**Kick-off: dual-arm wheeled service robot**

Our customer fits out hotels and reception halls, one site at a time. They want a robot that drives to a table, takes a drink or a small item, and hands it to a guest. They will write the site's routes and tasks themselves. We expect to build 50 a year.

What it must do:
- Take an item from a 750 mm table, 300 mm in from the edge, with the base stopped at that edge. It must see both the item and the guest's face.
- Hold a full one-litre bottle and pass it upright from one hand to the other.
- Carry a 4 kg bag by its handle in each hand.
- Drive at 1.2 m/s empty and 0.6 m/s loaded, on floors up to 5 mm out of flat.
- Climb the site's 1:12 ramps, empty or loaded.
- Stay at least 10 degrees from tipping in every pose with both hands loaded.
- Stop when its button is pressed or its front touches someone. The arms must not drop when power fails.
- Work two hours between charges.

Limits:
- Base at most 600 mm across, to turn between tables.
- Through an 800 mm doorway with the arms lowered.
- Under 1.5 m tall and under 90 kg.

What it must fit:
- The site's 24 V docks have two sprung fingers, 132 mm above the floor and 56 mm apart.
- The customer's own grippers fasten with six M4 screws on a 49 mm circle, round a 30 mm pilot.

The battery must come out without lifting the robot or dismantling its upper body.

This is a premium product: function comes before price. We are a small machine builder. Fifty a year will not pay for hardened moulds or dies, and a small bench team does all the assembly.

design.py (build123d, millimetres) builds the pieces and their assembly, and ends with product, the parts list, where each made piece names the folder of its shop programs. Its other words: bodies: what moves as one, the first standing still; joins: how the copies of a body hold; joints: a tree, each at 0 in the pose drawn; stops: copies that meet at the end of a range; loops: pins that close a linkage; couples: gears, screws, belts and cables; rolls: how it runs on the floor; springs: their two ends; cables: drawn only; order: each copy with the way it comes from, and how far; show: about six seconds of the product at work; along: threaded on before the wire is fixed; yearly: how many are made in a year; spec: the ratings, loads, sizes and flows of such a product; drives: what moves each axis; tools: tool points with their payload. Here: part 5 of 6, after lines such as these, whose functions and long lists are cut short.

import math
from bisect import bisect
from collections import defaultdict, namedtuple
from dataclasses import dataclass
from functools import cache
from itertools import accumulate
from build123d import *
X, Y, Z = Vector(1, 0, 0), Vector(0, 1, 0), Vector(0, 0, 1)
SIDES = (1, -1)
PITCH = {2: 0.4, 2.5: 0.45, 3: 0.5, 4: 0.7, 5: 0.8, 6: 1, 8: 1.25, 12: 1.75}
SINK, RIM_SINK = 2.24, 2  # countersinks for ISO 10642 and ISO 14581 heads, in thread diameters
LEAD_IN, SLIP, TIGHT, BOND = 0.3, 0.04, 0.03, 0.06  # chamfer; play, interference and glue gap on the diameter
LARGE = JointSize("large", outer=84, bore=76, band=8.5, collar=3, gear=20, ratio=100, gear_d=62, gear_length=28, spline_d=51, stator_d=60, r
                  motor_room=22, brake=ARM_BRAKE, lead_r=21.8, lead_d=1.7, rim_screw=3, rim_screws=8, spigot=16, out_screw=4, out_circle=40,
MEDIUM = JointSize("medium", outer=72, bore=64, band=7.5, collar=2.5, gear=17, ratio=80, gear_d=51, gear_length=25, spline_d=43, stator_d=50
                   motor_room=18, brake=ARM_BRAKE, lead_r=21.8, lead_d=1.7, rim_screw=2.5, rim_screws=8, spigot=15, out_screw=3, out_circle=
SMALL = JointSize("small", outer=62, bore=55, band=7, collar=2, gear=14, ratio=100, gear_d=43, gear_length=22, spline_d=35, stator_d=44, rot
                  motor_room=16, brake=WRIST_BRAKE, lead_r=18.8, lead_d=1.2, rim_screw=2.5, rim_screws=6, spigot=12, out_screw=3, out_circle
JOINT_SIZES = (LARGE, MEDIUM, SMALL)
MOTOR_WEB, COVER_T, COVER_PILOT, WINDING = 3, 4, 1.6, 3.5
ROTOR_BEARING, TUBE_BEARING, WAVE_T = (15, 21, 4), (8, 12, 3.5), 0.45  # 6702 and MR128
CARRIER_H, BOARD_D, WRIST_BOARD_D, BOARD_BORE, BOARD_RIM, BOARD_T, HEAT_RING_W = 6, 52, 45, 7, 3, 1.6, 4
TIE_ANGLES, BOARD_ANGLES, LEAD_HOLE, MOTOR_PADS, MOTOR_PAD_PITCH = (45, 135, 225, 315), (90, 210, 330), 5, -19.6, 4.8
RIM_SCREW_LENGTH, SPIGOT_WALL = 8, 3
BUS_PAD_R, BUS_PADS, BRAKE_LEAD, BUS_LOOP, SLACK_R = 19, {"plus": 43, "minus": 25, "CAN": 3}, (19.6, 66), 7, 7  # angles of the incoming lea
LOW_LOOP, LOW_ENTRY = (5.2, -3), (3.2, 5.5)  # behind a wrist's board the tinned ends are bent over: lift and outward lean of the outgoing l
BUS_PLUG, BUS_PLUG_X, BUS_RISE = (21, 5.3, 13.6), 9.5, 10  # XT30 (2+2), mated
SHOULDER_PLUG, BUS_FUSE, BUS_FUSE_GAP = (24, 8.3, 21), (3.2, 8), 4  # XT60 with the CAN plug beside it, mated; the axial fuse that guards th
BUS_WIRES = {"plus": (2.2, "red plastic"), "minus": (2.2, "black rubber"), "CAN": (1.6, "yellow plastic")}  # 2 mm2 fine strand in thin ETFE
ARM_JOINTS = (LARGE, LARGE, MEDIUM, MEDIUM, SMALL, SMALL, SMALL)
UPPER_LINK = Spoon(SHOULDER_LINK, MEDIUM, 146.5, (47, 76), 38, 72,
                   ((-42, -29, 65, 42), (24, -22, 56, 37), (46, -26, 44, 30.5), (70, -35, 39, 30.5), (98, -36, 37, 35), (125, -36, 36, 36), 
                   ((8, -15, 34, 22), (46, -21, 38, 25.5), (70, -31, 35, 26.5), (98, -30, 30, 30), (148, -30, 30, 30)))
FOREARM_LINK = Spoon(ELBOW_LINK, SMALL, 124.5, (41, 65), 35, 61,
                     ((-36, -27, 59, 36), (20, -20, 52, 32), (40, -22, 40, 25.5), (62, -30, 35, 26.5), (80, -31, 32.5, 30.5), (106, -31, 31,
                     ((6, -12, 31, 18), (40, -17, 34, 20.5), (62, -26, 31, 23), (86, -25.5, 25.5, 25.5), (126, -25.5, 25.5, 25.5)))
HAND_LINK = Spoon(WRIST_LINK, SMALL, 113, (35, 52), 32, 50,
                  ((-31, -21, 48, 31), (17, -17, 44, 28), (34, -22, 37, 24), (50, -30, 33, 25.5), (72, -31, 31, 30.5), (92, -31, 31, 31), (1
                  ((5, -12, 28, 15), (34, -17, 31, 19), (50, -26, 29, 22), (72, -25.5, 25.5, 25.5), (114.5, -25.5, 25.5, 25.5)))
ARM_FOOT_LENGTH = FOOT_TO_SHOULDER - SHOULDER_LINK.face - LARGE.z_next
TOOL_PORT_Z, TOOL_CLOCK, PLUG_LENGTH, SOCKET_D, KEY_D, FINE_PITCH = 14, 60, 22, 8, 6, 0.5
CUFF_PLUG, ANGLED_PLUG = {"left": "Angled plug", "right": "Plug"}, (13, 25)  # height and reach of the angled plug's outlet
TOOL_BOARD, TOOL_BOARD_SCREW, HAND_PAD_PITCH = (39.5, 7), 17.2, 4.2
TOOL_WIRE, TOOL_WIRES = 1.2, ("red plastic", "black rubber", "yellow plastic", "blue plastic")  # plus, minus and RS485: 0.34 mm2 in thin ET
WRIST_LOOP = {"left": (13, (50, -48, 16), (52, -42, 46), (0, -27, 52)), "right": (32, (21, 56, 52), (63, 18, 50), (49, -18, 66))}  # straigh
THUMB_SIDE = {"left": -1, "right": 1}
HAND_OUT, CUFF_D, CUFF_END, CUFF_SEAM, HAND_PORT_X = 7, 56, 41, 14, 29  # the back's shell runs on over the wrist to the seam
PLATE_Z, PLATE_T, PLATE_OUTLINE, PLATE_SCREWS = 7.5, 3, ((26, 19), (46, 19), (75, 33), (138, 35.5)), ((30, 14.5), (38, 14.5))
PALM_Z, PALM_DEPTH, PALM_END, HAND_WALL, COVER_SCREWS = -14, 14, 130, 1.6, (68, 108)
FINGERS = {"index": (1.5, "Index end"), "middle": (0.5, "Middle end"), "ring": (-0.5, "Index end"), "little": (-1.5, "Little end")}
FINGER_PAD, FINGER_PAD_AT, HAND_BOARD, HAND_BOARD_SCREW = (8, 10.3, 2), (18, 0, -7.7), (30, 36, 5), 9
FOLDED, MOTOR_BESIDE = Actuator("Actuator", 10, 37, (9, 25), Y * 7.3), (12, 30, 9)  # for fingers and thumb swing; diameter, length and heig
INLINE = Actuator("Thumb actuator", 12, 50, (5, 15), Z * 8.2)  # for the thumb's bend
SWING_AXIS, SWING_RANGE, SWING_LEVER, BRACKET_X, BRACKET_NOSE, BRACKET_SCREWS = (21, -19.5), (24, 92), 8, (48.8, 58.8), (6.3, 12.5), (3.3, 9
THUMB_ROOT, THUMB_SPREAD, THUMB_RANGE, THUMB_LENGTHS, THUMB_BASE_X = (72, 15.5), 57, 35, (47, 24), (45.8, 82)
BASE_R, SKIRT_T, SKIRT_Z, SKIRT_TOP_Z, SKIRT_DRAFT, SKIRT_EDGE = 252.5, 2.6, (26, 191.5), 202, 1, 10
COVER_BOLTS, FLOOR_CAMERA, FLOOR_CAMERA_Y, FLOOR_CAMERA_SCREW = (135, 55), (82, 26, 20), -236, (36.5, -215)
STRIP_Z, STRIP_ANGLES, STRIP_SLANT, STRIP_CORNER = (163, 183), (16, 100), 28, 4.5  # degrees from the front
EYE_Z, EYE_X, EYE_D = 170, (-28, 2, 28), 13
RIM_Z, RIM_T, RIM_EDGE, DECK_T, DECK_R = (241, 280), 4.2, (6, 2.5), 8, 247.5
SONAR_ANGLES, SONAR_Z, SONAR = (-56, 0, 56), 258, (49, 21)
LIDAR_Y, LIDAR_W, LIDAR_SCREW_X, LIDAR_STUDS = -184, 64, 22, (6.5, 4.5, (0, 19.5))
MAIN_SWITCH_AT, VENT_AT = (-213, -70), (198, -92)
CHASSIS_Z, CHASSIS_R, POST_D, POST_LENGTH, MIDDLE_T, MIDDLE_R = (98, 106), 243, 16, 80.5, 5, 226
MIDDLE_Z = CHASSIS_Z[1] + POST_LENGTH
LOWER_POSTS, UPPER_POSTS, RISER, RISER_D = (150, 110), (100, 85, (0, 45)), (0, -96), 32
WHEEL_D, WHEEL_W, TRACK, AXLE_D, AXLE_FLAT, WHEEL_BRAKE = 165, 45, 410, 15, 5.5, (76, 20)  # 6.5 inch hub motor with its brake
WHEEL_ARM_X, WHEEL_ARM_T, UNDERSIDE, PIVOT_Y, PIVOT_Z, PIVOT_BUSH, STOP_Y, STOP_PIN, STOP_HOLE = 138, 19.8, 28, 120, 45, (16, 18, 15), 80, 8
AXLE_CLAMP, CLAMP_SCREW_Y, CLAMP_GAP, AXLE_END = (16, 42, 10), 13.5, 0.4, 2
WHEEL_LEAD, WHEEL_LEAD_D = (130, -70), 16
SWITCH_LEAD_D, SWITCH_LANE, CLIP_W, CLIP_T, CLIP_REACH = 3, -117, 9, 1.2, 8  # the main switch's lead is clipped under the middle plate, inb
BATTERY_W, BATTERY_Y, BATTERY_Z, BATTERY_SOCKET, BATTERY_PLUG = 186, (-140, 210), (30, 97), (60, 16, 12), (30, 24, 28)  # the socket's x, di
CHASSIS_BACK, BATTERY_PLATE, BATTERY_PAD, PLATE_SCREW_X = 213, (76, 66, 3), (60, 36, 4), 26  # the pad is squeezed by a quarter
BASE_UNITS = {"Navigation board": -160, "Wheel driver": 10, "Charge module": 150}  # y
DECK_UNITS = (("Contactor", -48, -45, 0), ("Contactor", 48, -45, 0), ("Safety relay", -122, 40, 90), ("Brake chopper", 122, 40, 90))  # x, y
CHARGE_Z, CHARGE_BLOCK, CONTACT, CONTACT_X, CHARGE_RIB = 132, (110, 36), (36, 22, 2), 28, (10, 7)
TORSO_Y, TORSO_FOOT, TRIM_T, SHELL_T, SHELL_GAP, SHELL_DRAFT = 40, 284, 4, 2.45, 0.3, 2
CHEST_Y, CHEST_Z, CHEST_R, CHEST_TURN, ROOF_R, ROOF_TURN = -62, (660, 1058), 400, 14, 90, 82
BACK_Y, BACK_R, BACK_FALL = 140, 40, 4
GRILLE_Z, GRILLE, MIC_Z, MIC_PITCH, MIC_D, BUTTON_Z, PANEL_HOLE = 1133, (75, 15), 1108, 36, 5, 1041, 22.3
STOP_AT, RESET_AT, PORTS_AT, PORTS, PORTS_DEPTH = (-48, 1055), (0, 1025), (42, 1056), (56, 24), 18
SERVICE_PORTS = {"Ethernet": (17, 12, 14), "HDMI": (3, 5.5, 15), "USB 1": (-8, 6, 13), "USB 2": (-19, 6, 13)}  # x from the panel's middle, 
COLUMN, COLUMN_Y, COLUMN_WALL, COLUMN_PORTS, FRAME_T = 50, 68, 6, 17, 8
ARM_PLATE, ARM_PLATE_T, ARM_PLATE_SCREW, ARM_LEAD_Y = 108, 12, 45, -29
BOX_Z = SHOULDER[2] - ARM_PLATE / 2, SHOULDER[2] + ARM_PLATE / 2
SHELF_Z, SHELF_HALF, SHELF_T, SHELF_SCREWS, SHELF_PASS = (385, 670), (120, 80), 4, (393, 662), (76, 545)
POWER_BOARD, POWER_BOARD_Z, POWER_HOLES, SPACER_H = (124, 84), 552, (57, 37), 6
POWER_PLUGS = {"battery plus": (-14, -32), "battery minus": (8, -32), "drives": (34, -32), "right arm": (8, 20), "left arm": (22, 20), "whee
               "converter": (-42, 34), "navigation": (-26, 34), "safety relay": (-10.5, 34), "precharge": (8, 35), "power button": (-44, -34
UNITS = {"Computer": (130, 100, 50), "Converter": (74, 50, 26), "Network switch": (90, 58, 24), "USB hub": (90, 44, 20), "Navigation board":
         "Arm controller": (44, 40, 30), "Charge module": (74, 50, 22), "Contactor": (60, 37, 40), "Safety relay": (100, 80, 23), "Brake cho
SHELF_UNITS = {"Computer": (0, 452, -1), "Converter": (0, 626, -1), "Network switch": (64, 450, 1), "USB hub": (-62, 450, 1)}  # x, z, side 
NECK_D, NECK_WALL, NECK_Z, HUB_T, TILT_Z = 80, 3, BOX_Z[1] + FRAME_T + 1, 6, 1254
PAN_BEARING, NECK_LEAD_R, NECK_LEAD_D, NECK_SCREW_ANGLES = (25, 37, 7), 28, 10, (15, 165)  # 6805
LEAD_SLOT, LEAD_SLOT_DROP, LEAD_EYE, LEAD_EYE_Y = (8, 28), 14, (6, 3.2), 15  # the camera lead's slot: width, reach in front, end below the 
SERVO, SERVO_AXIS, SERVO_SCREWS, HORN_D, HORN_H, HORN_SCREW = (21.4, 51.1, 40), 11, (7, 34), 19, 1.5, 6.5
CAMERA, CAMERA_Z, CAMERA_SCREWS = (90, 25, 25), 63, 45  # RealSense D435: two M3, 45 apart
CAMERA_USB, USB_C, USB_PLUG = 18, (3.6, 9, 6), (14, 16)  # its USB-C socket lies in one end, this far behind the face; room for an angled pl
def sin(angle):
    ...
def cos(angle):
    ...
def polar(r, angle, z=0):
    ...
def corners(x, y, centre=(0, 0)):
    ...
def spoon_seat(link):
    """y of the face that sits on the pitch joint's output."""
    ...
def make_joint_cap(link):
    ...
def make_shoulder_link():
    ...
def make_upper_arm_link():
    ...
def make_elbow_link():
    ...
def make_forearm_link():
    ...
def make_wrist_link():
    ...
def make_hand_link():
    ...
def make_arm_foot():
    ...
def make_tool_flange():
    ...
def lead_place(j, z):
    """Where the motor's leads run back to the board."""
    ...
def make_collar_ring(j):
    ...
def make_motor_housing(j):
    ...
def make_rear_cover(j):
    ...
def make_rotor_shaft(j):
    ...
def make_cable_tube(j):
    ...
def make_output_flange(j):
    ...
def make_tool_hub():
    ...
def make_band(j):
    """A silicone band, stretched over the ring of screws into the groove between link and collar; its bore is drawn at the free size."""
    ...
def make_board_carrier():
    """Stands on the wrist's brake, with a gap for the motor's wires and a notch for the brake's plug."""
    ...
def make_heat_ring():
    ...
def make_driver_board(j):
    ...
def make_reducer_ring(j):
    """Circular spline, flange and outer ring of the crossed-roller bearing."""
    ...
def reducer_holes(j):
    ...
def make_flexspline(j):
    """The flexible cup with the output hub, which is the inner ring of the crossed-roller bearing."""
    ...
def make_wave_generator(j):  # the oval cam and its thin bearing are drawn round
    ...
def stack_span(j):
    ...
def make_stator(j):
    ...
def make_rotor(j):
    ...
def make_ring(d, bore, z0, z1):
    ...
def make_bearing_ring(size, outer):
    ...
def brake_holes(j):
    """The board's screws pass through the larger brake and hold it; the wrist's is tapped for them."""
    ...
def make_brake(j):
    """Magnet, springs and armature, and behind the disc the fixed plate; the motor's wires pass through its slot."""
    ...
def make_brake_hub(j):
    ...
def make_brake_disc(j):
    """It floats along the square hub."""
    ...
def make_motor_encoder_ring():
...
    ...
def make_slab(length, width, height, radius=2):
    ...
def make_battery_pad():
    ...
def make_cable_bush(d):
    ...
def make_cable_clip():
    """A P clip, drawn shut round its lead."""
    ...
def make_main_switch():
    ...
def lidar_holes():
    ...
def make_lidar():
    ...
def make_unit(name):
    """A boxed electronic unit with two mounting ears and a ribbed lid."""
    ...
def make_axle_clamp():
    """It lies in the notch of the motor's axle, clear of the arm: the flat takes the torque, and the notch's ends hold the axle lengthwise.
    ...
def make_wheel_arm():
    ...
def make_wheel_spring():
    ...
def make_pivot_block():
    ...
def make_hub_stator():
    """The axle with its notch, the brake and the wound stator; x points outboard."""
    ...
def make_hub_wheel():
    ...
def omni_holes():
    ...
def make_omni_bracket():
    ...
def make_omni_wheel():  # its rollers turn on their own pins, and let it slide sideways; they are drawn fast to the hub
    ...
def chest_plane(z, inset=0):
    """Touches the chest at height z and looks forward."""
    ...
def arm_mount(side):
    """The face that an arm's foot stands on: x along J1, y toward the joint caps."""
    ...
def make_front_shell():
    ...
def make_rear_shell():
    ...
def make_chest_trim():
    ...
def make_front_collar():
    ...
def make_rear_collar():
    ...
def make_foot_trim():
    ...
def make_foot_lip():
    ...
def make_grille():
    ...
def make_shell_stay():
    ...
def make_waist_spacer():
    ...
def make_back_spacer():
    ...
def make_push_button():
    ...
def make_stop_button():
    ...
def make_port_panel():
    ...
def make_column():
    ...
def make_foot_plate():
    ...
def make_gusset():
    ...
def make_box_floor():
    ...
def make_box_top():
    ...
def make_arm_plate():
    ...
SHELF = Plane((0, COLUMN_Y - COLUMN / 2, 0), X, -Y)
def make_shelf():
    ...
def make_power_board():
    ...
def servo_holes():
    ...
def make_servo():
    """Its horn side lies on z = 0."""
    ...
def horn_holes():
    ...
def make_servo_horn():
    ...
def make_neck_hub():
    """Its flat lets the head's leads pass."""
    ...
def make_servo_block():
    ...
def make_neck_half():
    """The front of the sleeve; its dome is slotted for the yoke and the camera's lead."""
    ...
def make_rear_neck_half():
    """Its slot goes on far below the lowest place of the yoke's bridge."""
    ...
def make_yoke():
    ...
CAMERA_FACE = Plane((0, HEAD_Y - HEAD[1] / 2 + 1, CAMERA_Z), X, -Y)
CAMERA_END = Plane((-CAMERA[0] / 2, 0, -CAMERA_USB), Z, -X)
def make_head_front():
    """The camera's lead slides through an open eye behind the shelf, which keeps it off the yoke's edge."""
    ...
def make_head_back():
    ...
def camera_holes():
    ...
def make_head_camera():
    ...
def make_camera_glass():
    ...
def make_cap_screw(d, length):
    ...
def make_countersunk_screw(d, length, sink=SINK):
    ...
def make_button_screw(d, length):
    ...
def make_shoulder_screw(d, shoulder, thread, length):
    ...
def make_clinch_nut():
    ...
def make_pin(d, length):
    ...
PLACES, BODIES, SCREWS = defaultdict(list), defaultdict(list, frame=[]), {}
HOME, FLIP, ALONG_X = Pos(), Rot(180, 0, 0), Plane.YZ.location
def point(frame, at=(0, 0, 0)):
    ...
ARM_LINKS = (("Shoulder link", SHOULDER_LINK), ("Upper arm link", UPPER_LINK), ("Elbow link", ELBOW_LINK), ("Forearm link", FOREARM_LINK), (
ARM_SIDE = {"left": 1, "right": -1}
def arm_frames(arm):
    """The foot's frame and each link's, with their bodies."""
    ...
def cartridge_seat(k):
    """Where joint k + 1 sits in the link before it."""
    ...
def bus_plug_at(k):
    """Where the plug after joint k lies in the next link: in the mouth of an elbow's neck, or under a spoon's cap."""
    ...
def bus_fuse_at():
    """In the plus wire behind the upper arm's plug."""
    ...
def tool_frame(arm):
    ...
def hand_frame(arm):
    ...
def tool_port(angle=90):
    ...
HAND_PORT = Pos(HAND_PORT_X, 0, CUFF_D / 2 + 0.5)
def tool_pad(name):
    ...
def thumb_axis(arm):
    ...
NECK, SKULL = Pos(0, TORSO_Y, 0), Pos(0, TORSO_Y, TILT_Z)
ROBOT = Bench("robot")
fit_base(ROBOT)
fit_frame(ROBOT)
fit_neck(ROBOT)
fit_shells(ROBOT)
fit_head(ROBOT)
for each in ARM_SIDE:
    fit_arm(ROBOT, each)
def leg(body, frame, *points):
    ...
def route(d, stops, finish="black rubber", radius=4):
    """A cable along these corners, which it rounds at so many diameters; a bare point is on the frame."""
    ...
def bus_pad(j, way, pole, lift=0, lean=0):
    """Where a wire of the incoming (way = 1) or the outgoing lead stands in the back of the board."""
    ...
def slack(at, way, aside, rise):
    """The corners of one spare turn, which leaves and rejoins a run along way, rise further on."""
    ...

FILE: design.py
def wire_joint(arm, k):
    """The leads of this joint's motor and brake, and the bus on to the next board.

    Each board has two short bus leads, soldered in on the bench, the outgoing one after its bare ends have passed the hollow shaft.
    They meet their neighbours' in a keyed plug; a spare turn lets the plug be reached before the link is seated."""
    (frames, bodies), j = arm_frames(arm), ARM_JOINTS[k]
    seat = frames[k] * cartridge_seat(k)
    fixed, moving = lambda *points: leg(bodies[k], seat, *points), lambda *points: leg(bodies[k + 1], frames[k + 1], *points)
    for n, (pole, (d, finish)) in enumerate(BUS_WIRES.items(), -1):
        core, lane = polar(1.4, 155 + 120 * n), Z * 2.3 * n
        loop = bus_pad(j, -1, pole, *LOW_LOOP) if j.wrist else bus_pad(j, -1, pole, BUS_LOOP)
        stops = fixed(bus_pad(j, -1, pole), loop, core + Z * loop.Z, core + Z * j.z_brake)
        if k == 6:
            low, pad = j.z_out + 9.5, tool_pad(pole) + Z * j.z_next
            turns = [polar(15.4 - 2.3 * n, a - 25 * n, low + 1.3 * m) for m, a in enumerate(range(40, 240, 60))]
            stops += leg(bodies[7], seat, core + Z * j.z_out, core + Z * low, *turns, Vector(pad.X, pad.Y, turns[-1].Z), pad)
        else:
            link, after, plug = ARM_LINKS[k][1], ARM_JOINTS[k + 1], bus_plug_at(k + 1)
            beyond, there = plug + lane + X * (BUS_PLUG if k else SHOULDER_PLUG)[0], lambda *points: leg(bodies[k + 1], frames[k + 1] * cartridge_seat(k + 1), *points)
            entry = (BUS_LOOP, 0) if k % 2 else LOW_ENTRY if after.wrist else (BUS_LOOP + 3, 0)
            pad = there(bus_pad(after, 1, pole, *entry), bus_pad(after, 1, pole))
            if k % 2:
                stops += moving(*(Vector(1.4 * cos(120 * n), y, 1.4 * sin(120 * n)) for y in (spoon_seat(link), plug.Y)), plug + lane)
                if (k, pole) == (1, "plus"):
                    route(d, moving(bus_fuse_at() - X * BUS_FUSE_GAP, bus_fuse_at()), finish)
                    beyond = bus_fuse_at() + X * BUS_FUSE[1]
                route(d, moving(beyond, (link.scoop[0], beyond.Y, beyond.Z)) + pad, finish, 3.1)
            else:
                stops += moving(*(plug + Vector(x, 1.4 * cos(120 * n), 1.4 * sin(120 * n)) for x in (-8, 0)))
                start, end = beyond + X * 4.5, Vector(-after.board_d / 2 - 7.5, link.mouth + bus_pad(after, 1, pole, -1 if after.wrist else BUS_LOOP - 3).Z, lane.Z)
                way = (end - start).normalized()
                route(d, moving(beyond, start, *slack(start + (end - start) * link.spare[0], way, Z.cross(way) * link.spare[1], Z * 7), end) + pad, finish, 3.1)
        route(d, stops, finish, 3.1)
        if k == 0:
            floor, pad = UNITS["Arm controller"][2] - ARM_FOOT_LENGTH, bus_pad(j, 1, pole)
            turns = [polar(27 + 2.4 * n, a, floor + 9 + 2 * m) for m, a in enumerate(range(90, 390, 60))]
            route(d, fixed((2.4 * n + 12, 0, floor), (2.4 * n + 12, 0, floor + 8), *turns, bus_pad(j, 1, pole, BUS_LOOP + 2), pad), finish, 3.1)
    for n in (-1, 0, 1):
        core = lambda z: lead_place(j, z) + polar(0.58 * j.lead_d, 120 * n - 90)
        route(j.lead_d, fixed(core(stack_span(j)[0] - WINDING + 0.7), core(j.z_brake - j.brake_proud / 4), *((n * MOTOR_PAD_PITCH, MOTOR_PADS, j.z_board + z) for z in (1.8, 0))), radius=3)
    route(1.4, fixed(*(polar(*BRAKE_LEAD, z) for z in (j.z_carrier, j.z_board))))


def wire_hand(arm):
    bodies, side, top = arm_frames(arm)[1], THUMB_SIDE[arm], PLATE_Z + PLATE_T
    hand, tool, edge = lambda *points: leg(bodies[7], hand_frame(arm), *points), tool_frame(arm), sum(COVER_SCREWS) / 2 - HAND_BOARD[0] / 2
    r, key = SMALL.outer / 2, tool_pad("key")
    for s in SIDES:
        route(1, leg(bodies[7], tool, polar(r - 8, 90 + s * TOOL_CLOCK, TOOL_PORT_Z), (s * key.X, key.Y, TOOL_PORT_Z), (s * key.X, key.Y, key.Z)))
    for k, ((u, v), finish) in enumerate(zip(corners(0.7, 0.7), TOOL_WIRES)):
        pad = tool_pad("hand") + X * (1.5 - k) * HAND_PAD_PITCH
        route(TOOL_WIRE, leg(bodies[7], tool, (u, r - 9, TOOL_PORT_Z + v), (pad.X, pad.Y, TOOL_PORT_Z + v), pad), finish, 3.2)
        route(TOOL_WIRE, hand((HAND_PORT_X + v, u, CUFF_D / 2 - 8.5), (HAND_PORT_X + v, u, top + 2.6 + v), (edge, 11 + u, top + 2.6 + v)), finish)
    outlet = [Z * (PLUG_LENGTH + run) if CUFF_PLUG[arm] == "Plug" else Z * ANGLED_PLUG[0] - X * (ANGLED_PLUG[1] + run) for run in (12, 0)]
    route(4, [*leg(bodies[7], tool * tool_port(), Z * PLUG_LENGTH, Z * (PLUG_LENGTH + WRIST_LOOP[arm][0])), *hand(*WRIST_LOOP[arm][1:]), *leg(bodies[7], hand_frame(arm) * HAND_PORT, *outlet)], radius=7)
    for across, _ in FINGERS.values():
        x, y, z = point(knuckle(across) * FINGER_CASE, (-FOLDED.length, 0, MOTOR_BESIDE[2] - 2))
        route(1.2, hand((x, y, z), (x - 5, y, z), (x - 5, math.copysign(12, y) + 3 * across, top)))
    y, z = SWING_AXIS
    tail, lane, rise = THUMB_BASE_X[1] + INLINE.length - 5, side * 5, edge + 4.5
    route(1.2, [*leg(f"{arm} thumb base", hand_frame(arm) * thumb_axis(arm), *((tail, *tuple(polar(r, side * 50 - 90))[:2]) for r in (INLINE.barrel / 2, INLINE.barrel / 2 + 3))),
                *hand((tail, lane, z), (rise, lane, z), (rise, lane, -2), (rise, side * 14, top - 4), (rise, side * 14, top))])
    x, y, z = point(SWING_CASE, (10 - FOLDED.length, -MOTOR_BESIDE[0] / 2, MOTOR_BESIDE[2]))
    route(1.2, hand((x, side * y, z), (rise, side * y, z), (rise, -side * 15, top)))


def terminal(name, lift):
    """From a plug of the power board straight out."""
    x, y = POWER_PLUGS[name]
    return [SHELF.from_local_coords((x, POWER_BOARD_Z + y, SHELF_T + SPACER_H + BOARD_T + h)) for h in (1, lift)]


def riser(x, y, foot):
    """Down through the hole behind the lidar."""
    return [(RISER[0] + x, RISER[1] + y, z) for z in (RIM_Z[1] + 40, foot)]


def unit_port(name, x, end, lead=25):
    """From the top (end = 1) or the bottom of a unit on the tray straight out."""
    (middle, z, side), (length, width, height) = SHELF_UNITS[name], UNITS[name]
    return [SHELF.from_local_coords((middle + x, z + end * ((width if side < 0 else length) / 2 + reach), SHELF_T * (side < 0) - side * height * 0.6)) for reach in (0, lead)]


def deck_port(k, x, y, lead=25):
    """From the lid of a unit on the deck straight up."""
    name, middle_x, middle_y, _ = DECK_UNITS[k]
    return [(middle_x + x, middle_y + y, RIM_Z[1] + UNITS[name][2] + h) for h in (0, lead)]


def battery_lead(x, y, z):
    """From the battery's plug up behind the chassis."""
    at = BATTERY_PORT.origin + (x, y, BATTERY_PLUG[2] / 2)
    return [at, (at.X, at.Y, z)]


def wire_base():
    (sx, sy), switch, low = MAIN_SWITCH_AT, SKIRT_TOP_Z - 22, CHASSIS_Z[1] + 16
    (wide, _, high), (pilot, driver, charger) = UNITS["Navigation board"], ((y - UNITS[name][1] / 2, y + UNITS[name][1] / 2) for name, y in BASE_UNITS.items())
    route(7, [*battery_lead(-9, 12, 158), *riser(-8, 4, 158)[::-1], (RISER[0] - 8, RISER[1] + 4, 350), *deck_port(0, -15, -4, 30)[::-1]], "red plastic")
    route(7, [*battery_lead(-1, 12, 158), *riser(0, 8, 158)[::-1], *terminal("battery minus", 60)[::-1]])
    route(5, [*battery_lead(7, 11, 150), (67, charger[0] + 5, 150), (67, charger[0] - 28, low), (20, charger[0] - 28, low), (20, charger[0], low)], radius=3.2)
    clipped = MIDDLE_Z - CLIP_T - SWITCH_LEAD_D / 2
    route(SWITCH_LEAD_D, [*battery_lead(7, 18, clipped), (SWITCH_LANE, 160, clipped), (SWITCH_LANE, sy, clipped), (sx + 42, sy, clipped), (sx + 18, sy, switch - 13), (sx, sy, switch - 13), (sx, sy, switch)])
    route(4, [*terminal("navigation", 60), *riser(-9, -3, low), (-9, pilot[1], low)])
    route(4.5, [*unit_port("Network switch", -16, -1, 30), (20, -60, 370), *riser(-3, -2, low), (-3, pilot[1], low)], "blue plastic")
    route(7, [*terminal("wheels", 72), *riser(8, 4, low), (8, driver[0], low)])
    route(2.5, [*deck_port(2, 32, -44), (-90, -78, 335), (RISER[0] + 2.5, RISER[1], 335), *riser(2.5, 0, low - 8), (2.5, driver[0], low - 8)], "yellow plastic")
    route(3, [(-40, pilot[1], low), (-40, driver[0], low)], "blue plastic")
    route(3, [(0, LIDAR_Y + LIDAR_W / 2, MIDDLE_Z + 9), (0, RISER[1] - 7, MIDDLE_Z + 11), (0, RISER[1] - 7, low + 9), (0, pilot[1], low + 9)])
    route(3, [(0, FLOOR_CAMERA_Y + FLOOR_CAMERA[1], EYE_Z), (0, pilot[0] + 12, EYE_Z), (0, pilot[0] + 12, CHASSIS_Z[1] + high)])
    for k, angle in enumerate(SONAR_ANGLES):
        x, y = RISER[0] + 4 + 3 * k, RISER[1] - 5
        route(2.5, [*(polar(BASE_R - r, angle - 90, SONAR_Z) for r in (18, 75)), (x, y, SONAR_Z), (x, y, low), (x, pilot[1], low)])
    for name, s in ARM_SIDE.items():
        (x, y), axle = WHEEL_LEAD, Vector(s * (WHEEL_ARM_X - AXLE_END), 0, WHEEL_D / 2)
        sag, arch, socket = UNDERSIDE + 10, low + 18, driver[0] + 20
        route(6, [(f"{name} suspension", axle), (f"{name} suspension", Vector(s * 104, 0, axle.Z)), (s * 104, -8, sag), (s * x, y, sag), (s * x, y, arch), (s * 95, socket, low), (s * wide / 2, socket, low)], radius=3.2)
        route(4, [(s * CONTACT_X, BASE_R + 1, CHARGE_Z), (s * CONTACT_X, CHASSIS_BACK, CHARGE_Z), (s * CONTACT_X, charger[1] + 15, low), (s * CONTACT_X, charger[1], low)], "red plastic" if s > 0 else "black rubber")
        route(2.5, [*(polar(BASE_R - SKIRT_T - r, s * (STRIP_ANGLES[0] + 5) - 90, sum(STRIP_Z) / 2) for r in (0.5, 25)), (s * 75, -180, low), (s * wide / 2, -180, low)])

def wire_stop_circuit():
    route(7, [*deck_port(0, 15, -4, 30), *deck_port(1, -15, -4, 30)[::-1]], "red plastic")
    route(7, [*deck_port(1, 15, -4, 40), *terminal("drives", 56)[::-1]], "red plastic")
    route(5, [*deck_port(0, -15, 4, 40), *terminal("battery plus", 56)[::-1]], "red plastic")
    route(3, [*deck_port(0, 15, 5, 40), (-68, -26, 480), (-68, -26, 570), *terminal("precharge", 60)[::-1]], "red plastic")
    x, under, over = RISER[0] - 6, SKIRT_Z[0] - 1.6, CHASSIS_Z[1] + UNITS["Navigation board"][2] + 6
    route(2, [(x, -BASE_R, under), (x, 3 - CHASSIS_R, under), (x, -CHASSIS_R - 3, CHASSIS_Z[0]), (x, -CHASSIS_R - 3, over), *riser(-6, -9, over)[::-1], (-96, -86, 328), *deck_port(2, 0, -44)[::-1]], "yellow plastic")
    route(5, [*deck_port(3, -8, -40), (78, -24, 480), *terminal("chopper", 56)[::-1]])
    for k in (0, 1):
        route(3, [*deck_port(2, 32, -36 + 6 * k, 35 + 5 * k), *deck_port(k, -24, 13, 18 + 5 * k)[::-1]], "yellow plastic")
    route(4, [*deck_port(2, 24, -44, 40), (-76, -20, 470), *terminal("safety relay", 48)[::-1]])
    route(3, [*deck_port(2, 32, 28, 40), *unit_port("USB hub", -4, -1, 18)[::-1]])
    for k, (x, z), deep in ((0, STOP_AT, 32), (1, RESET_AT, 30)):
        y, lane = COLUMN_Y + COLUMN / 2 + 4, STOP_AT[0] + 6 * k
        route(3, [*deck_port(2, 24 + 8 * k, 44, 40), (lane, y - 10, 620), (lane, y, z - 70), (x, y, z - 25), (x, y, z), (x, BACK_Y - deep, z)], "yellow plastic", 3.2)


def wire_torso():
    for arm, s in ARM_SIDE.items():
        plate_frame = arm_mount(s) * ALONG_X * Rot(0, 0, 90 + 90 * s)
        inward = lambda x, back: leg("frame", plate_frame, (-s * 90, ARM_LEAD_Y, back + 20), (s * x, ARM_LEAD_Y, back), (s * x, ARM_LEAD_Y, 8), (s * x, -UNITS["Arm controller"][1] / 2, 27))
        route(7, [*terminal(f"{arm} arm", 45 - 8 * s), (s * 38, -22, 700), (s * 38, -22, 1040), *inward(3, -31)], radius=3.2)
        route(4.5, [*unit_port("Network switch", 13 + 4 * s, 1, 30), (SHELF_PASS[0] + 4 * s, -20, 560), (s * 47, -12, 720), (s * 47, -12, 1050), *inward(-4, -28)], "blue plastic", 3.2)
        route(2.5, [*deck_port(2, 12 + 4 * s, -44, 40), (-82, -14, 480), (s * 31, -30, 700), (s * 33, -30, 780), (s * 33, -30, 1040), *inward(9, -34)], "yellow plastic", 3.2)
    route(4.5, [*terminal("converter", 14), (-28, 15, SHELF_UNITS["Converter"][1] - UNITS["Converter"][1] / 2)])
    feed = lambda x, lead: unit_port("Converter", x, 1, lead)
    route(4, [*feed(-24, 20), (-62, 20, 671), (-62, 9, 530), unit_port("Computer", -60, 1)[0]])
    for name, s in (("Network switch", 1), ("USB hub", -1)):
        route(3, [*feed(s * 32, 12), (s * SHELF_PASS[0], 23, 663), (s * SHELF_PASS[0], 23, 556), *unit_port(name, s * 4, 1, 49)[::-1]])
        route(4.5, [*unit_port("Computer", s * 55, -1, 34), *unit_port(name, s * 14, -1, 37)[::-1]], "blue plastic")
    route(3, [*terminal("power button", 32), (-34, 0, 700), (-34, 0, 1010), (0, -5, BUTTON_Z), (0, CHEST_Y + 30, BUTTON_Z)])
    route(3, [*terminal("computer", 22), unit_port("Computer", POWER_PLUGS["computer"][0], 1)[0]])
    for k, (name, (x, *_)) in enumerate(SERVICE_PORTS.items()):
        (x, z), side, low = (PORTS_AT[0] + x, PORTS_AT[1]), UNITS["Computer"][0] / 2, SHELF_UNITS["Computer"][1] + 12 + 8 * k
        socket = [(x, BACK_Y - PORTS_DEPTH, z), (x, 100, z), (x, 100, z - 40), (48 - 4 * k, 88 - 5 * k, 930)]
        if name == "Ethernet":
            route(5, [*socket, (48, 85, 700), *unit_port("Network switch", -18, 1)[::-1]], "blue plastic")
        else:
            route(4.5, [*socket, (50, 28 - 6 * k, 720), (side + 12, 28 - 6 * k, 620), (side + 24, 14, low), (side, 14, low)])
    from_hub = lambda k: [*unit_port("USB hub", 4 + 5 * k, 1, 60), (-48 + 4 * k, 54, 700), (-48 + 4 * k, 25, 1040), (-14 + 4 * k, -14, 1075)]
    route(3, [*from_hub(0), (-14, -14, MIC_Z), point(chest_plane(MIC_Z, SHELL_T + 5.2).location, X * -14)])
    for x, finish in ((10, "red plastic"), (14, "black rubber")):
        route(1.4, [point(chest_plane(z, SHELL_T + depth).location, X * x) for z, depth in ((MIC_Z, 5.2), (MIC_Z, 24), (GRILLE_Z, 24), (GRILLE_Z, 14.2))], finish)
    pan, wide, lead = BOX_Z[1] - SERVO[2] / 2, SERVO[0] / 2, TORSO_Y + NECK_LEAD_R
    route(3, [*from_hub(1), (-10, -14, pan), (-5, TORSO_Y + SERVO_AXIS - SERVO[1], pan)])
    route(2.5, [(4, TORSO_Y + SERVO_AXIS, pan), (4, lead, pan), (4, lead, BOX_Z[1] - 4), *leg("neck", NECK, (4, NECK_LEAD_R, TILT_Z - 22), (4, wide, TILT_Z - 22))])
    route(3.5, [*from_hub(2), (-4, -14, 1140), (0, lead, 1140), (0, lead, BOX_Z[1] - 4), *leg("neck", SKULL, (0, NECK_LEAD_R, -22), (0, 22, -4)),
                *leg("head", SKULL, (0, LEAD_EYE_Y, 34), (0, LEAD_EYE_Y, CAMERA_Z + 26), (-CAMERA[0] / 2 - 19, 24, CAMERA_Z + 22), (-CAMERA[0] / 2 - 19, -8, CAMERA_Z + 1)),
                *leg("head", SKULL * CAMERA_FACE.location * CAMERA_END.location, Z * 19, Z * -USB_C[2])])


wire_base()
wire_stop_circuit()
wire_torso()
for each in ARM_SIDE:
    for number in range(len(ARM_JOINTS)):
        wire_joint(each, number)
    wire_hand(each)


# ---------------------------------------------------------------- pieces
STEEL, ALLOY, SHEET_ALLOY = "mild steel S235", "aluminium 6061-T6", "aluminium 5052-H32"
WHITE, WHITE_PAINT, BLACK, RUBBER, BRIGHT, BLACK_ALLOY = "#f3f3f6 plastic", "#f3f3f6 paint", "#1c1c20 plastic", "black rubber", "aluminium", "black anodised"
BRAKE = "spring-applied holding brake 52 x 10 with floating disc and square hub, 0.6 N m, 24 V 6 W to release, 1.5 W held"
FLANGED_BRAKE = "spring-applied holding brake 44 x 8 with a 54 flange, floating disc and square hub, 0.25 N m, 24 V 6 W to release, 1.5 W held"
ACTUATOR = "self-locking micro linear actuator, motor beside the screw, with front flange, position and force sensor, 16 mm stroke, 150 N, 8 V"
THUMB_ACTUATOR = "self-locking micro linear actuator, motor in line, with front flange, position and force sensor, 10 mm stroke, 150 N, 8 V"
HUB_MOTOR = "6.5 inch hub motor with encoder, tyre and spring-applied 6 N m brake, 24 V 150 W"
OMNI_WHEEL = "omni wheel castor, 75 mm, two rows of polyurethane rollers, top plate tapped M5, 50 kg"
HEAD_SERVO = "double-shaft serial bus servo, 2 N m, 12 V"
DEPTH_CAMERA = "stereo depth camera RealSense D435, USB"
JOINT_GRAMS = {"large": (300, 170, 55, 135, 38), "medium": (190, 105, 38, 78, 19), "small": (120, 68, 24, 53, 15)}  # ring, flexspline, wave generator, stator, rotor
MOTOR_RATING = {"large": "0.8 N m, 24 V 250 W", "medium": "0.5 N m, 24 V 160 W", "small": "0.21 N m, 24 V 80 W"}


def made(name, material, finish):
    return name, {"folder": name.lower().replace(" ", "_"), "material": material, "finish": finish}


def bought(name, sold_as, grams, finish, tapping=None):
    return name, {"bought": sold_as, "grams": grams, "finish": finish, **({"threads": tapping} if tapping else {})}


def thread(d, start, end, male, pitch=None):
    return {"male": male, "d": d, "pitch": pitch or PITCH[d], "from": list(start), "to": list(end)}


def threads(holes):
    return [thread(h.tap, h.at, h.at + h.along * h.thread, False) for h in holes]


def joint_pieces(j):
    reducer = f"strain wave reducer size {j.gear}, {j.ratio}:1, with sealed crossed-roller output bearing"
    motor, grams = f"frameless brushless motor {j.stator_d} mm, 10 pole pairs, {MOTOR_RATING[j.name]}", JOINT_GRAMS[j.name]
    return [*(made(f"{name} {j.name}", ALLOY, BRIGHT) for name in ("Collar ring", "Motor housing", "Rear cover", "Output flange")),
            made(f"Rotor shaft {j.name}", "steel C45", "blackened steel"),
            made(f"Cable tube {j.name}", "stainless steel 304", "stainless steel"),
            made(f"Band {j.name}", "silicone", RUBBER),
            made(f"Joint cap {j.name}", "PA12", BLACK),
            bought(f"Reducer ring {j.name}", reducer, grams[0], "steel"),
            bought(f"Flexspline {j.name}", reducer, grams[1], "steel", threads(reducer_holes(j))),
            bought(f"Wave generator {j.name}", reducer, grams[2], "steel"),
            bought(f"Stator {j.name}", motor, grams[3], "copper"),
            bought(f"Rotor {j.name}", motor, grams[4], "nickel")]


PIECES = dict([
    made("Chassis", STEEL, "black paint"),
    made("Middle plate", STEEL, "black paint"),
    made("Battery tray", STEEL, "black paint"),
    made("Deck", STEEL, "#3c3c42 paint"),
    made("Post", ALLOY, BRIGHT),
    made("Wheel arm", ALLOY, BRIGHT),
    made("Pivot block", ALLOY, BRIGHT),
    made("Wheel spring", "spring steel", "steel"),
    made("Foot plate", ALLOY, BRIGHT),
    made("Gusset", ALLOY, BRIGHT),
    made("Box floor", ALLOY, BRIGHT),
    made("Box top", ALLOY, BRIGHT),
    made("Arm plate", ALLOY, BRIGHT),
    made("Neck hub", ALLOY, BRIGHT),
    made("Servo block", ALLOY, BRIGHT),
    made("Tool hub", ALLOY, BRIGHT),
    made("Tool flange", ALLOY, BRIGHT),
    made("Wrist adapter", ALLOY, BRIGHT),
    made("Wrist stem", ALLOY, BRIGHT),
    made("Thumb bracket", ALLOY, BRIGHT),
    made("Palm plate", "aluminium 7075-T6", BRIGHT),
    made("Column", "aluminium 6063-T6", BRIGHT),
    made("Electronics tray", SHEET_ALLOY, BRIGHT),
    made("Yoke", SHEET_ALLOY, "black paint"),
    made("Axle clamp", "steel C45", "blackened steel"),
    made("Battery plate", SHEET_ALLOY, BRIGHT),
    made("Battery pad", "foam", "dark grey plastic"),
    made("Charge contact", "copper", "nickel"),
    made("Front skirt", "ABS", WHITE),
    made("Rear skirt", "ABS", WHITE),
    made("Rim", "ABS", WHITE),
    made("Front shell", "ABS", WHITE),
    made("Rear shell", "ABS", WHITE),
    made("Rim block", "ABS", BLACK),
    made("Shell stay", "ABS", BLACK),
    made("Charge block", "ABS", BLACK),
    made("Chest trim", "ABS", BLACK),
    made("Foot trim", "ABS", BLACK),
    made("Foot lip", "ABS", BLACK),
    made("Cable riser", "ABS", BLACK),
    made("Head front", "PA12", WHITE),
    made("Head back", "PA12", WHITE),
    made("Cuff", "PA12", WHITE),
    made("Left hand back", "PA12", WHITE),
    made("Right hand back", "PA12", WHITE),
    made("Phalanx cover", "PA12", WHITE),
    made("Index end", "PA12", WHITE),
    made("Middle end", "PA12", WHITE),
    made("Little end", "PA12", WHITE),
    made("Thumb end", "PA12", WHITE),
    made("Front collar", "PA12", BLACK),
    made("Rear collar", "PA12", BLACK),
    made("Neck half", "PA12", BLACK),
    made("Rear neck half", "PA12", BLACK),
    made("Left palm", "PA12", BLACK),
    made("Right palm", "PA12", BLACK),
    made("Phalanx", ALLOY, BLACK_ALLOY),
    made("Left thumb base", ALLOY, BLACK_ALLOY),
    made("Right thumb base", ALLOY, BLACK_ALLOY),
    made("Thumb root", ALLOY, BRIGHT),
    made("Thumb middle", ALLOY, BLACK_ALLOY),
    made("Thumb sleeve", "PA12", BLACK),
    made("Thumb pad", "PA12", BLACK),
    made("Thumb band", "PA12", BLACK),
    made("Finger lug", "aluminium 7075-T6", BRIGHT),
    made("Board carrier", "PA12", BLACK),
    made("Waist spacer", ALLOY, BRIGHT),
    made("Back spacer", ALLOY, BRIGHT),
    made("Cover spacer", ALLOY, BRIGHT),
    made("Left light strip", "PC", "#5ff5ee plastic"),
    made("Right light strip", "PC", "#5ff5ee plastic"),
    made("Finger tip", "rubber NBR", RUBBER),
    made("Finger pad", "rubber NBR", RUBBER),
    made("Knuckle block", ALLOY, WHITE_PAINT),
    made("Shoe", "brass C360", "brass"),
    made("Shoe spacer", "brass C260", "brass"),
    made("Grille", "stainless steel 304", "stainless steel"),
    made("Finger link", "stainless steel 304", "stainless steel"),
    made("Long thumb link", "stainless steel 304", "stainless steel"),
    made("Short thumb link", "stainless steel 304", "stainless steel"),
    made("Driver board", "FR4", "green plastic"),
    made("Wrist driver board", "FR4", "green plastic"),
    made("Tool board", "FR4", "green plastic"),
    made("Heat ring", ALLOY, BRIGHT),
    made("Power board", "FR4", "green plastic"),
    made("Arm foot", ALLOY, WHITE_PAINT),
    made("Shoulder link", "aluminium A356", WHITE_PAINT),
    made("Upper arm link", "aluminium A356", WHITE_PAINT),
    made("Elbow link", "aluminium A356", WHITE_PAINT),
    made("Forearm link", "aluminium A356", WHITE_PAINT),
    made("Wrist link", "aluminium A356", WHITE_PAINT),
    made("Hand link", "aluminium A356", WHITE_PAINT),
    bought("Rotor bearing outer", "sealed ball bearing 6702-2RS 15 x 21 x 4", 2.3, "steel"),
    bought("Tube bearing outer", "shielded ball bearing MR128ZZ 8 x 12 x 3.5", 0.7, "steel"),
    ("Pan bearing outer", {"bought": "BEARING 6805"}),
    bought("Rotor bearing inner", "sealed ball bearing 6702-2RS 15 x 21 x 4", 1, "steel"),
    bought("Tube bearing inner", "shielded ball bearing MR128ZZ 8 x 12 x 3.5", 0.3, "steel"),
    ("Pan bearing inner", {"bought": "BEARING 6805"}),
    bought("Wave washer", "wave spring washer for a 21 mm bearing", 0.2, "steel"),
    bought("Brake", BRAKE, 98, "blackened steel"),
    bought("Brake disc", BRAKE, 9, "steel"),
    bought("Brake hub", BRAKE, 12, "steel"),
    bought("Wrist brake", FLANGED_BRAKE, 62, "blackened steel", threads(brake_holes(SMALL))),
    bought("Wrist brake disc", FLANGED_BRAKE, 4, "steel"),
    bought("Wrist brake hub", FLANGED_BRAKE, 6, "steel"),
    bought("Motor encoder ring", "magnet ring 34 x 29, 10 pole pairs, on a steel hub with a 14 bore", 12, "dark grey plastic"),
    bought("Output encoder ring", "nonius magnet ring 23 x 7.3, 16 and 15 pole pairs, on a steel back", 4, "dark grey plastic"),
    bought("Shoulder plug", "keyed plug pair XT60, its fixed half with two mounting ears, with a two-pole signal plug, 24 V, 30 A continuous", 8, "yellow plastic"),
    bought("Bus plug", "keyed inline plug pair XT30 (2+2), 24 V, 15 A continuous, 30 A peak", 3, BLACK),
    bought("Bus fuse", "sleeved axial fuse 15 A, 32 V", 0.5, "green plastic"),
    bought("Socket", "push-pull socket, 4 poles, 24 V 3 A", 5, "nickel", [thread(SOCKET_D, Z * 0, Z * -9, True, FINE_PITCH)]),
    bought("Socket nut", "ring nut M8 x 0.5", 0.7, "nickel", [thread(SOCKET_D, Z * 0, Z * 2, False, FINE_PITCH)]),
    bought("Plug", "push-pull cable plug, 4 poles, 24 V 3 A", 9, "nickel"),
    bought("Angled plug", "push-pull elbow cable plug, 4 poles, 24 V 3 A", 13, "nickel"),
    bought("Teach button", "sealed teach key, 6 mm", 2, "chrome", [thread(KEY_D, Z * 0, Z * -8, True, FINE_PITCH)]),
    bought("Lead sleeve", "silicone rubber grommet sleeve 5.2 x 4", 0.05, RUBBER),
    bought("Actuator", ACTUATOR, 25, "blackened steel"),
    bought("Actuator rod", ACTUATOR, 2, "steel"),
    bought("Thumb actuator", THUMB_ACTUATOR, 23, "blackened steel"),
    bought("Thumb actuator rod", THUMB_ACTUATOR, 1.5, "steel"),
    bought("Arm pivot", "shoulder screw ISO 7379 16 x 20, M12", 80, "blackened steel", [thread(12, Z * -20, Z * -38, True)]),
    bought("Pivot bush", "wrapped plain bush, PTFE lined, 16 x 18 x 15", 6, "steel"),
    bought("Hand controller", "six-channel actuator controller module, RS485, 24 V 2 A in, 8 V out", 9, "green plastic"),
    bought("Hub stator", HUB_MOTOR, 1400, "steel"),
    bought("Hub wheel", HUB_MOTOR, 1500, RUBBER),
    bought("Omni bracket", OMNI_WHEEL, 140, "zinc steel", threads(omni_holes())),
    bought("Omni wheel", OMNI_WHEEL, 170, "grey plastic"),
    bought("Battery", "flat LiFePO4 battery 24 V 30 Ah, 60 A, in a plastic case, with protection board, switch input, 80 A fuse and thermistor", 6800, "blue plastic"),
    bought("Battery plug", "keyed angled battery plug, 2 poles of 80 A, with charge and signal pins", 45, BLACK),
    bought("Charge module", "docking charge switch with reverse blocking and 15 A fuse, 24 V; on only while it sees the charger", 90, "dark grey paint"),
    bought("Contactor", "sealed DC contactor 80 A with mirror contact, coil 24 V 2 W with suppressor", 130, BLACK),
    bought("Safety relay", "configurable safety relay: two-channel stop input, 8k2 safety edge input, monitored reset, 3 feedback inputs, 5 timed contacts of 6 A, 24 V 3 W", 200, "yellow plastic"),
    bought("Brake chopper", "braking chopper with resistor for a 24 V rail, on at 30.5 V, 2 ohm, 50 W mean", 220, "dark grey paint"),
    bought("Computer", "embedded computer 21 TOPS, 12 V 20 W, with heat sink and fan", 750, "dark grey paint"),
    bought("Converter", "DC-DC converter 24 V to 12 V 10 A", 280, "dark grey paint"),
    bought("Network switch", "five-port gigabit Ethernet hub, 12 V 3 W", 180, "dark grey paint"),
    bought("USB hub", "USB 3 hub with servo bus adapter, 12 V 2 W", 110, "dark grey paint"),
    bought("Navigation board", "navigation controller with inertial unit, 24 V 12 W", 480, "dark grey paint"),
    bought("Wheel driver", "two-channel hub motor driver with stop input and brake outputs, 24 V, 2 x 15 A", 420, "dark grey paint"),
    bought("Arm controller", "arm controller module with stop input, Ethernet to CAN, 24 V 4 W", 90, "dark grey paint"),
    bought("Lidar", "2D lidar scanner, 270 degrees, 12 V 2 W", 190, BLACK, threads(lidar_holes())),
    bought("Floor camera", "structured-light depth camera, USB", 60, BLACK, [thread(3, at, at - Z * 7, False) for at in floor_camera_screws(MIDDLE_Z)]),
    bought("Sonar", "snap-in twin ultrasonic range sensor, 5 V", 22, "#9a9ca2 plastic"),
    bought("LED tape", "cyan LED tape, 24 V 2 W", 12, WHITE),
    bought("Bumper", "rubber safety contact edge, 840 long, with end caps and 8k2 end resistor", 190, RUBBER),
    bought("Main switch", "round main switch for the battery's switch input, 20 mm, 24 V", 14, BLACK),
    bought("Power button", "latching lit push button 22 mm, green, 24 V", 32, "#3fae78 plastic", [thread(22, Z * -1, Z * -14, True, 1)]),
    bought("Stop button", "emergency stop switch 22 mm, twist release, 2 NC, 24 V", 55, "red plastic", [thread(22, Z * -1, Z * -14, True, 1)]),
    bought("Reset button", "push button 22 mm, blue, 1 NO, 24 V", 30, "blue plastic", [thread(22, Z * -1, Z * -14, True, 1)]),
    bought("Button nut", "ring nut M22 x 1", 4, "nickel", [thread(22, Z * 0, Z * 4, False, 1)]),
    bought("Port panel", "snap-in panel socket block: Ethernet, HDMI, two USB 3", 40, BLACK),
    bought("Speaker", "boxed loudspeaker 4 ohm 3 W, with adhesive gasket", 28, BLACK),
    bought("Microphone board", "linear four-microphone voice module, USB, with adhesive gasket", 14, BLACK),
    bought("Servo", HEAD_SERVO, 56, BLACK, threads(servo_holes())),
    bought("Servo horn", HEAD_SERVO, 10, BRIGHT, threads(horn_holes())),
    bought("Head camera", DEPTH_CAMERA, 68, BRIGHT, threads(camera_holes())),
    bought("Camera glass", DEPTH_CAMERA, 4, BLACK),
    bought("Cable clip", "nylon P clip for a 3 mm cable, M3", 0.4, WHITE),
    bought("Small cable bush", "rubber grommet bush for a 16 mm hole", 1, RUBBER),
    bought("Large cable bush", "rubber grommet bush for a 32 mm hole", 2, RUBBER),
    bought("Board spacer", "nylon spacer 6 x 3.2 x 6", 0.15, WHITE),
    bought("Shell screw", "countersunk thread-forming screw for plastics 4 x 16", 1.7, "zinc steel", [thread(4, Z * -2.5, Z * -16, True, -1.8)]),
    *(bought(f"Rim screw M{d:g}", f"countersunk screw ISO 14581 M{d:g} x {RIM_SCREW_LENGTH}, 8.8", grams, "zinc steel", [thread(d, Z * -d / 2, Z * -RIM_SCREW_LENGTH, True)]) for d, grams in ((2.5, 0.3), (3, 0.45))),
    ("Clinch nut", {"bought": "CLINCH M3"}),
    ("Black cap screw", {"bought": "ISO10642 M2x6", "finish": "blackened steel"}),
    *(piece for j in JOINT_SIZES for piece in joint_pieces(j)),
]) | SCREWS


def copies(name, piece):
    return [at * piece for at in PLACES[name]]


if __name__ == "__main__":
    assembly = Compound(children=[
        *copies("Chassis", make_chassis()),  # Chassis
        *copies("Middle plate", make_middle_plate()),  # Middle plate
        *copies("Battery tray", make_battery_tray()),  # Battery tray
        *copies("Battery plate", make_battery_plate()),  # Battery plate
        *copies("Deck", make_deck()),  # Deck
        *copies("Post", make_post()),  # Post
        *copies("Wheel arm", make_wheel_arm()),  # Wheel arm
        *copies("Pivot block", make_pivot_block()),  # Pivot block
        *copies("Wheel spring", make_wheel_spring()),  # Wheel spring
        *copies("Axle clamp", make_axle_clamp()),  # Axle clamp
        *copies("Foot plate", make_foot_plate()),  # Foot plate
        *copies("Gusset", make_gusset()),  # Gusset
        *copies("Box floor", make_box_floor()),  # Box floor
        *copies("Box top", make_box_top()),  # Box top
        *copies("Arm plate", make_arm_plate()),  # Arm plate
        *copies("Neck hub", make_neck_hub()),  # Neck hub
        *copies("Servo block", make_servo_block()),  # Servo block
        *copies("Tool hub", make_tool_hub()),  # Tool hub
        *copies("Tool flange", make_tool_flange()),  # Tool flange
        *copies("Wrist adapter", make_wrist_adapter()),  # Wrist adapter
        *copies("Wrist stem", make_wrist_stem()),  # Wrist stem
        *copies("Thumb bracket", make_thumb_bracket()),  # Thumb bracket
        *copies("Palm plate", make_palm_plate()),  # Palm plate
        *copies("Column", make_column()),  # Column
        *copies("Electronics tray", make_shelf()),  # Electronics tray
        *copies("Yoke", make_yoke()),  # Yoke
        *copies("Battery pad", make_battery_pad()),  # Battery pad
        *copies("Charge contact", make_charge_contact()),  # Charge contact
        *copies("Front skirt", make_front_skirt()),  # Front skirt
        *copies("Rear skirt", make_rear_skirt()),  # Rear skirt
        *copies("Rim", make_rim()),  # Rim
        *copies("Front shell", make_front_shell()),  # Front shell
        *copies("Rear shell", make_rear_shell()),  # Rear shell
        *copies("Rim block", make_rim_block()),  # Rim block
        *copies("Shell stay", make_shell_stay()),  # Shell stay
        *copies("Charge block", make_charge_block()),  # Charge block
        *copies("Chest trim", make_chest_trim()),  # Chest trim
        *copies("Foot trim", make_foot_trim()),  # Foot trim
        *copies("Foot lip", make_foot_lip()),  # Foot lip
        *copies("Cable riser", make_cable_riser()),  # Cable riser
        *copies("Head front", make_head_front()),  # Head front
        *copies("Head back", make_head_back()),  # Head back
        *copies("Cuff", make_cuff()),  # Cuff
        *copies("Left hand back", make_left_hand_back()),  # Left hand back
        *copies("Right hand back", make_right_hand_back()),  # Right hand back
        *copies("Phalanx cover", make_phalanx_cover()),  # Phalanx cover
        *copies("Index end", make_index_end()),  # Index end
        *copies("Middle end", make_middle_end()),  # Middle end
        *copies("Little end", make_little_end()),  # Little end
        *copies("Thumb end", make_thumb_end()),  # Thumb end
        *copies("Front collar", make_front_collar()),  # Front collar
        *copies("Rear collar", make_rear_collar()),  # Rear collar
        *copies("Neck half", make_neck_half()),  # Neck half
        *copies("Rear neck half", make_rear_neck_half()),  # Rear neck half
        *copies("Left palm", make_left_palm()),  # Left palm
        *copies("Right palm", make_right_palm()),  # Right palm
        *copies("Phalanx", make_phalanx()),  # Phalanx
        *copies("Left thumb base", make_left_thumb_base()),  # Left thumb base
        *copies("Right thumb base", make_right_thumb_base()),  # Right thumb base
        *copies("Thumb root", make_thumb_root()),  # Thumb root
        *copies("Thumb middle", make_thumb_middle()),  # Thumb middle
        *copies("Thumb sleeve", make_thumb_sleeve()),  # Thumb sleeve
        *copies("Thumb pad", make_thumb_pad()),  # Thumb pad
        *copies("Thumb band", make_thumb_band()),  # Thumb band
        *copies("Finger lug", make_finger_lug()),  # Finger lug
        *copies("Board carrier", make_board_carrier()),  # Board carrier
        *copies("Waist spacer", make_waist_spacer()),  # Waist spacer
        *copies("Back spacer", make_back_spacer()),  # Back spacer
        *copies("Cover spacer", make_cover_spacer()),  # Cover spacer
        *copies("Left light strip", make_left_light_strip()),  # Left light strip
        *copies("Right light strip", make_right_light_strip()),  # Right light strip
        *copies("Finger tip", make_finger_tip()),  # Finger tip
        *copies("Finger pad", make_finger_pad()),  # Finger pad
        *copies("Knuckle block", make_knuckle_block()),  # Knuckle block
        *copies("Shoe", make_shoe()),  # Shoe
        *copies("Shoe spacer", make_shoe_spacer()),  # Shoe spacer
        *copies("Grille", make_grille()),  # Grille
        *copies("Finger link", make_link(FINGER_LINK)),  # Finger link
        *copies("Long thumb link", make_link(LONG_THUMB_LINK)),  # Long thumb link
        *copies("Short thumb link", make_link(SHORT_THUMB_LINK)),  # Short thumb link
        *copies("Driver board", make_driver_board(LARGE)),  # Driver board
        *copies("Wrist driver board", make_driver_board(SMALL)),  # Wrist driver board
        *copies("Heat ring", make_heat_ring()),  # Heat ring
        *copies("Power board", make_power_board()),  # Power board
        *copies("Arm foot", make_arm_foot()),  # Arm foot
        *copies("Shoulder link", make_shoulder_link()),  # Shoulder link
        *copies("Upper arm link", make_upper_arm_link()),  # Upper arm link
        *copies("Elbow link", make_elbow_link()),  # Elbow link
        *copies("Forearm link", make_forearm_link()),  # Forearm link
        *copies("Wrist link", make_wrist_link()),  # Wrist link
        *copies("Hand link", make_hand_link()),  # Hand link
        *copies("Rotor bearing outer", make_bearing_ring(ROTOR_BEARING, True)),  # Rotor bearing outer
        *copies("Tube bearing outer", make_bearing_ring(TUBE_BEARING, True)),  # Tube bearing outer
        *copies("Pan bearing outer", make_bearing_ring(PAN_BEARING, True)),  # Pan bearing outer
        *copies("Rotor bearing inner", make_bearing_ring(ROTOR_BEARING, False)),  # Rotor bearing inner
        *copies("Tube bearing inner", make_bearing_ring(TUBE_BEARING, False)),  # Tube bearing inner
        *copies("Pan bearing inner", make_bearing_ring(PAN_BEARING, False)),  # Pan bearing inner
        *copies("Wave washer", make_ring(20.6, 17.6, 0, WAVE_T)),  # Wave washer
        *copies("Brake", make_brake(LARGE)),  # Brake
        *copies("Brake disc", make_brake_disc(LARGE)),  # Brake disc
        *copies("Brake hub", make_brake_hub(LARGE)),  # Brake hub
        *copies("Wrist brake", make_brake(SMALL)),  # Wrist brake
        *copies("Wrist brake disc", make_brake_disc(SMALL)),  # Wrist brake disc
        *copies("Wrist brake hub", make_brake_hub(SMALL)),  # Wrist brake hub
        *copies("Motor encoder ring", make_motor_encoder_ring()),  # Motor encoder ring
        *copies("Output encoder ring", make_output_encoder_ring()),  # Output encoder ring
        *copies("Shoulder plug", make_shoulder_plug()),  # Shoulder plug
        *copies("Bus plug", make_bus_plug(*BUS_PLUG)),  # Bus plug
        *copies("Bus fuse", make_pin(*BUS_FUSE)),  # Bus fuse
        *copies("Tool board", make_tool_board()),  # Tool board

        *copies("Socket", make_socket()),  # Socket
        *copies("Socket nut", make_ring(11, SOCKET_D, 0, 2)),  # Socket nut
        *copies("Plug", make_plug()),  # Plug
        *copies("Angled plug", make_angled_plug()),  # Angled plug
        *copies("Teach button", make_teach_button()),  # Teach button
        *copies("Lead sleeve", make_ring(LEAD_HOLE + 0.2, LEAD_HOLE - 1, 0, COVER_T + COVER_PILOT)),  # Lead sleeve
        *copies("Actuator", make_actuator(FOLDED)),  # Actuator
        *copies("Actuator rod", make_actuator_rod(FOLDED)),  # Actuator rod
        *copies("Thumb actuator", make_actuator(INLINE)),  # Thumb actuator
        *copies("Thumb actuator rod", make_actuator_rod(INLINE)),  # Thumb actuator rod
        *copies("Arm pivot", make_shoulder_screw(PIVOT_BUSH[0], 20, 12, 18)),  # Arm pivot
        *copies("Pivot bush", make_ring(PIVOT_BUSH[1] + TIGHT, PIVOT_BUSH[0], 0, PIVOT_BUSH[2])),  # Pivot bush
        *copies("Hand controller", make_hand_controller()),  # Hand controller
        *copies("Hub stator", make_hub_stator()),  # Hub stator
        *copies("Hub wheel", make_hub_wheel()),  # Hub wheel
        *copies("Omni bracket", make_omni_bracket()),  # Omni bracket
        *copies("Omni wheel", make_omni_wheel()),  # Omni wheel
        *copies("Battery", make_battery()),  # Battery
        *copies("Battery plug", make_battery_plug()),  # Battery plug
        *copies("Computer", make_unit("Computer")),  # Computer
        *copies("Converter", make_unit("Converter")),  # Converter
        *copies("Network switch", make_unit("Network switch")),  # Network switch
        *copies("USB hub", make_unit("USB hub")),  # USB hub
        *copies("Navigation board", make_unit("Navigation board")),  # Navigation board
        *copies("Wheel driver", make_unit("Wheel driver")),  # Wheel driver
        *copies("Charge module", make_unit("Charge module")),  # Charge module
        *copies("Contactor", make_unit("Contactor")),  # Contactor
        *copies("Safety relay", make_unit("Safety relay")),  # Safety relay
        *copies("Brake chopper", make_unit("Brake chopper")),  # Brake chopper
        *copies("Arm controller", make_unit("Arm controller")),  # Arm controller
        *copies("Lidar", make_lidar()),  # Lidar
        *copies("Floor camera", make_floor_camera()),  # Floor camera
        *copies("Sonar", make_sonar()),  # Sonar
        *copies("LED tape", make_led_tape()),  # LED tape
        *copies("Bumper", make_bumper()),  # Bumper
        *copies("Main switch", make_main_switch()),  # Main switch
        *copies("Power button", make_push_button()),  # Power button
        *copies("Stop button", make_stop_button()),  # Stop button
        *copies("Reset button", make_push_button()),  # Reset button
        *copies("Button nut", make_ring(28, 22, 0, 4)),  # Button nut
        *copies("Port panel", make_port_panel()),  # Port panel
        *copies("Speaker", make_slab(76, 22, 14)),  # Speaker
        *copies("Microphone board", make_slab(124, 16, 5)),  # Microphone board
        *copies("Servo", make_servo()),  # Servo
        *copies("Servo horn", make_servo_horn()),  # Servo horn
        *copies("Head camera", make_head_camera()),  # Head camera
        *copies("Camera glass", make_camera_glass()),  # Camera glass
        *copies("Cable clip", make_cable_clip()),  # Cable clip
        *copies("Small cable bush", make_cable_bush(WHEEL_LEAD_D)),  # Small cable bush
        *copies("Large cable bush", make_cable_bush(RISER_D)),  # Large cable bush
        *copies("Board spacer", make_ring(6, 3.2, 0, SPACER_H)),  # Board spacer
        *copies("Shell screw", make_countersunk_screw(4, 16)),  # Shell screw
        *copies("Rim screw M2.5", make_countersunk_screw(2.5, RIM_SCREW_LENGTH, RIM_SINK)),  # Rim screw M2.5
        *copies("Rim screw M3", make_countersunk_screw(3, RIM_SCREW_LENGTH, RIM_SINK)),  # Rim screw M3
        *copies("Clinch nut", make_clinch_nut()),  # Clinch nut
        *copies("Black cap screw", make_countersunk_screw(2, 6)),  # Black cap screw
        *copies("Collar ring large", make_collar_ring(LARGE)),  # Collar ring large
        *copies("Motor housing large", make_motor_housing(LARGE)),  # Motor housing large
        *copies("Rear cover large", make_rear_cover(LARGE)),  # Rear cover large
        *copies("Rotor shaft large", make_rotor_shaft(LARGE)),  # Rotor shaft large
        *copies("Cable tube large", make_cable_tube(LARGE)),  # Cable tube large
        *copies("Output flange large", make_output_flange(LARGE)),  # Output flange large
        *copies("Band large", make_band(LARGE)),  # Band large
        *copies("Reducer ring large", make_reducer_ring(LARGE)),  # Reducer ring large
        *copies("Flexspline large", make_flexspline(LARGE)),  # Flexspline large
        *copies("Wave generator large", make_wave_generator(LARGE)),  # Wave generator large
        *copies("Stator large", make_stator(LARGE)),  # Stator large
        *copies("Rotor large", make_rotor(LARGE)),  # Rotor large
        *copies("Joint cap large", make_joint_cap(UPPER_LINK)),  # Joint cap large
        *copies("Collar ring medium", make_collar_ring(MEDIUM)),  # Collar ring medium
        *copies("Motor housing medium", make_motor_housing(MEDIUM)),  # Motor housing medium
        *copies("Rear cover medium", make_rear_cover(MEDIUM)),  # Rear cover medium
        *copies("Rotor shaft medium", make_rotor_shaft(MEDIUM)),  # Rotor shaft medium
        *copies("Cable tube medium", make_cable_tube(MEDIUM)),  # Cable tube medium
        *copies("Output flange medium", make_output_flange(MEDIUM)),  # Output flange medium
        *copies("Band medium", make_band(MEDIUM)),  # Band medium
        *copies("Reducer ring medium", make_reducer_ring(MEDIUM)),  # Reducer ring medium
        *copies("Flexspline medium", make_flexspline(MEDIUM)),  # Flexspline medium
        *copies("Wave generator medium", make_wave_generator(MEDIUM)),  # Wave generator medium
        *copies("Stator medium", make_stator(MEDIUM)),  # Stator medium
        *copies("Rotor medium", make_rotor(MEDIUM)),  # Rotor medium
        *copies("Joint cap medium", make_joint_cap(FOREARM_LINK)),  # Joint cap medium
        *copies("Collar ring small", make_collar_ring(SMALL)),  # Collar ring small
        *copies("Motor housing small", make_motor_housing(SMALL)),  # Motor housing small
        *copies("Rear cover small", make_rear_cover(SMALL)),  # Rear cover small
        *copies("Rotor shaft small", make_rotor_shaft(SMALL)),  # Rotor shaft small
        *copies("Cable tube small", make_cable_tube(SMALL)),  # Cable tube small
        *copies("Output flange small", make_output_flange(SMALL)),  # Output flange small
        *copies("Band small", make_band(SMALL)),  # Band small
        *copies("Reducer ring small", make_reducer_ring(SMALL)),  # Reducer ring small
        *copies("Flexspline small", make_flexspline(SMALL)),  # Flexspline small
        *copies("Wave generator small", make_wave_generator(SMALL)),  # Wave generator small
        *copies("Stator small", make_stator(SMALL)),  # Stator small
        *copies("Rotor small", make_rotor(SMALL)),  # Rotor small
        *copies("Joint cap small", make_joint_cap(HAND_LINK)),  # Joint cap small
        *copies("Button screw M4x10", make_button_screw(4, 10)),  # Button screw M4x10
        *copies("Button screw M4x16", make_button_screw(4, 16)),  # Button screw M4x16
        *copies("Button screw M5x10", make_button_screw(5, 10)),  # Button screw M5x10
        *copies("Button screw M5x16", make_button_screw(5, 16)),  # Button screw M5x16
        *copies("Button screw M5x35", make_button_screw(5, 35)),  # Button screw M5x35
        *copies("Button screw M5x40", make_button_screw(5, 40)),  # Button screw M5x40
        *copies("Button screw M5x55", make_button_screw(5, 55)),  # Button screw M5x55
        *copies("Button screw M6x16", make_button_screw(6, 16)),  # Button screw M6x16
        *copies("Cap screw M2.5x12", make_cap_screw(2.5, 12)),  # Cap screw M2.5x12
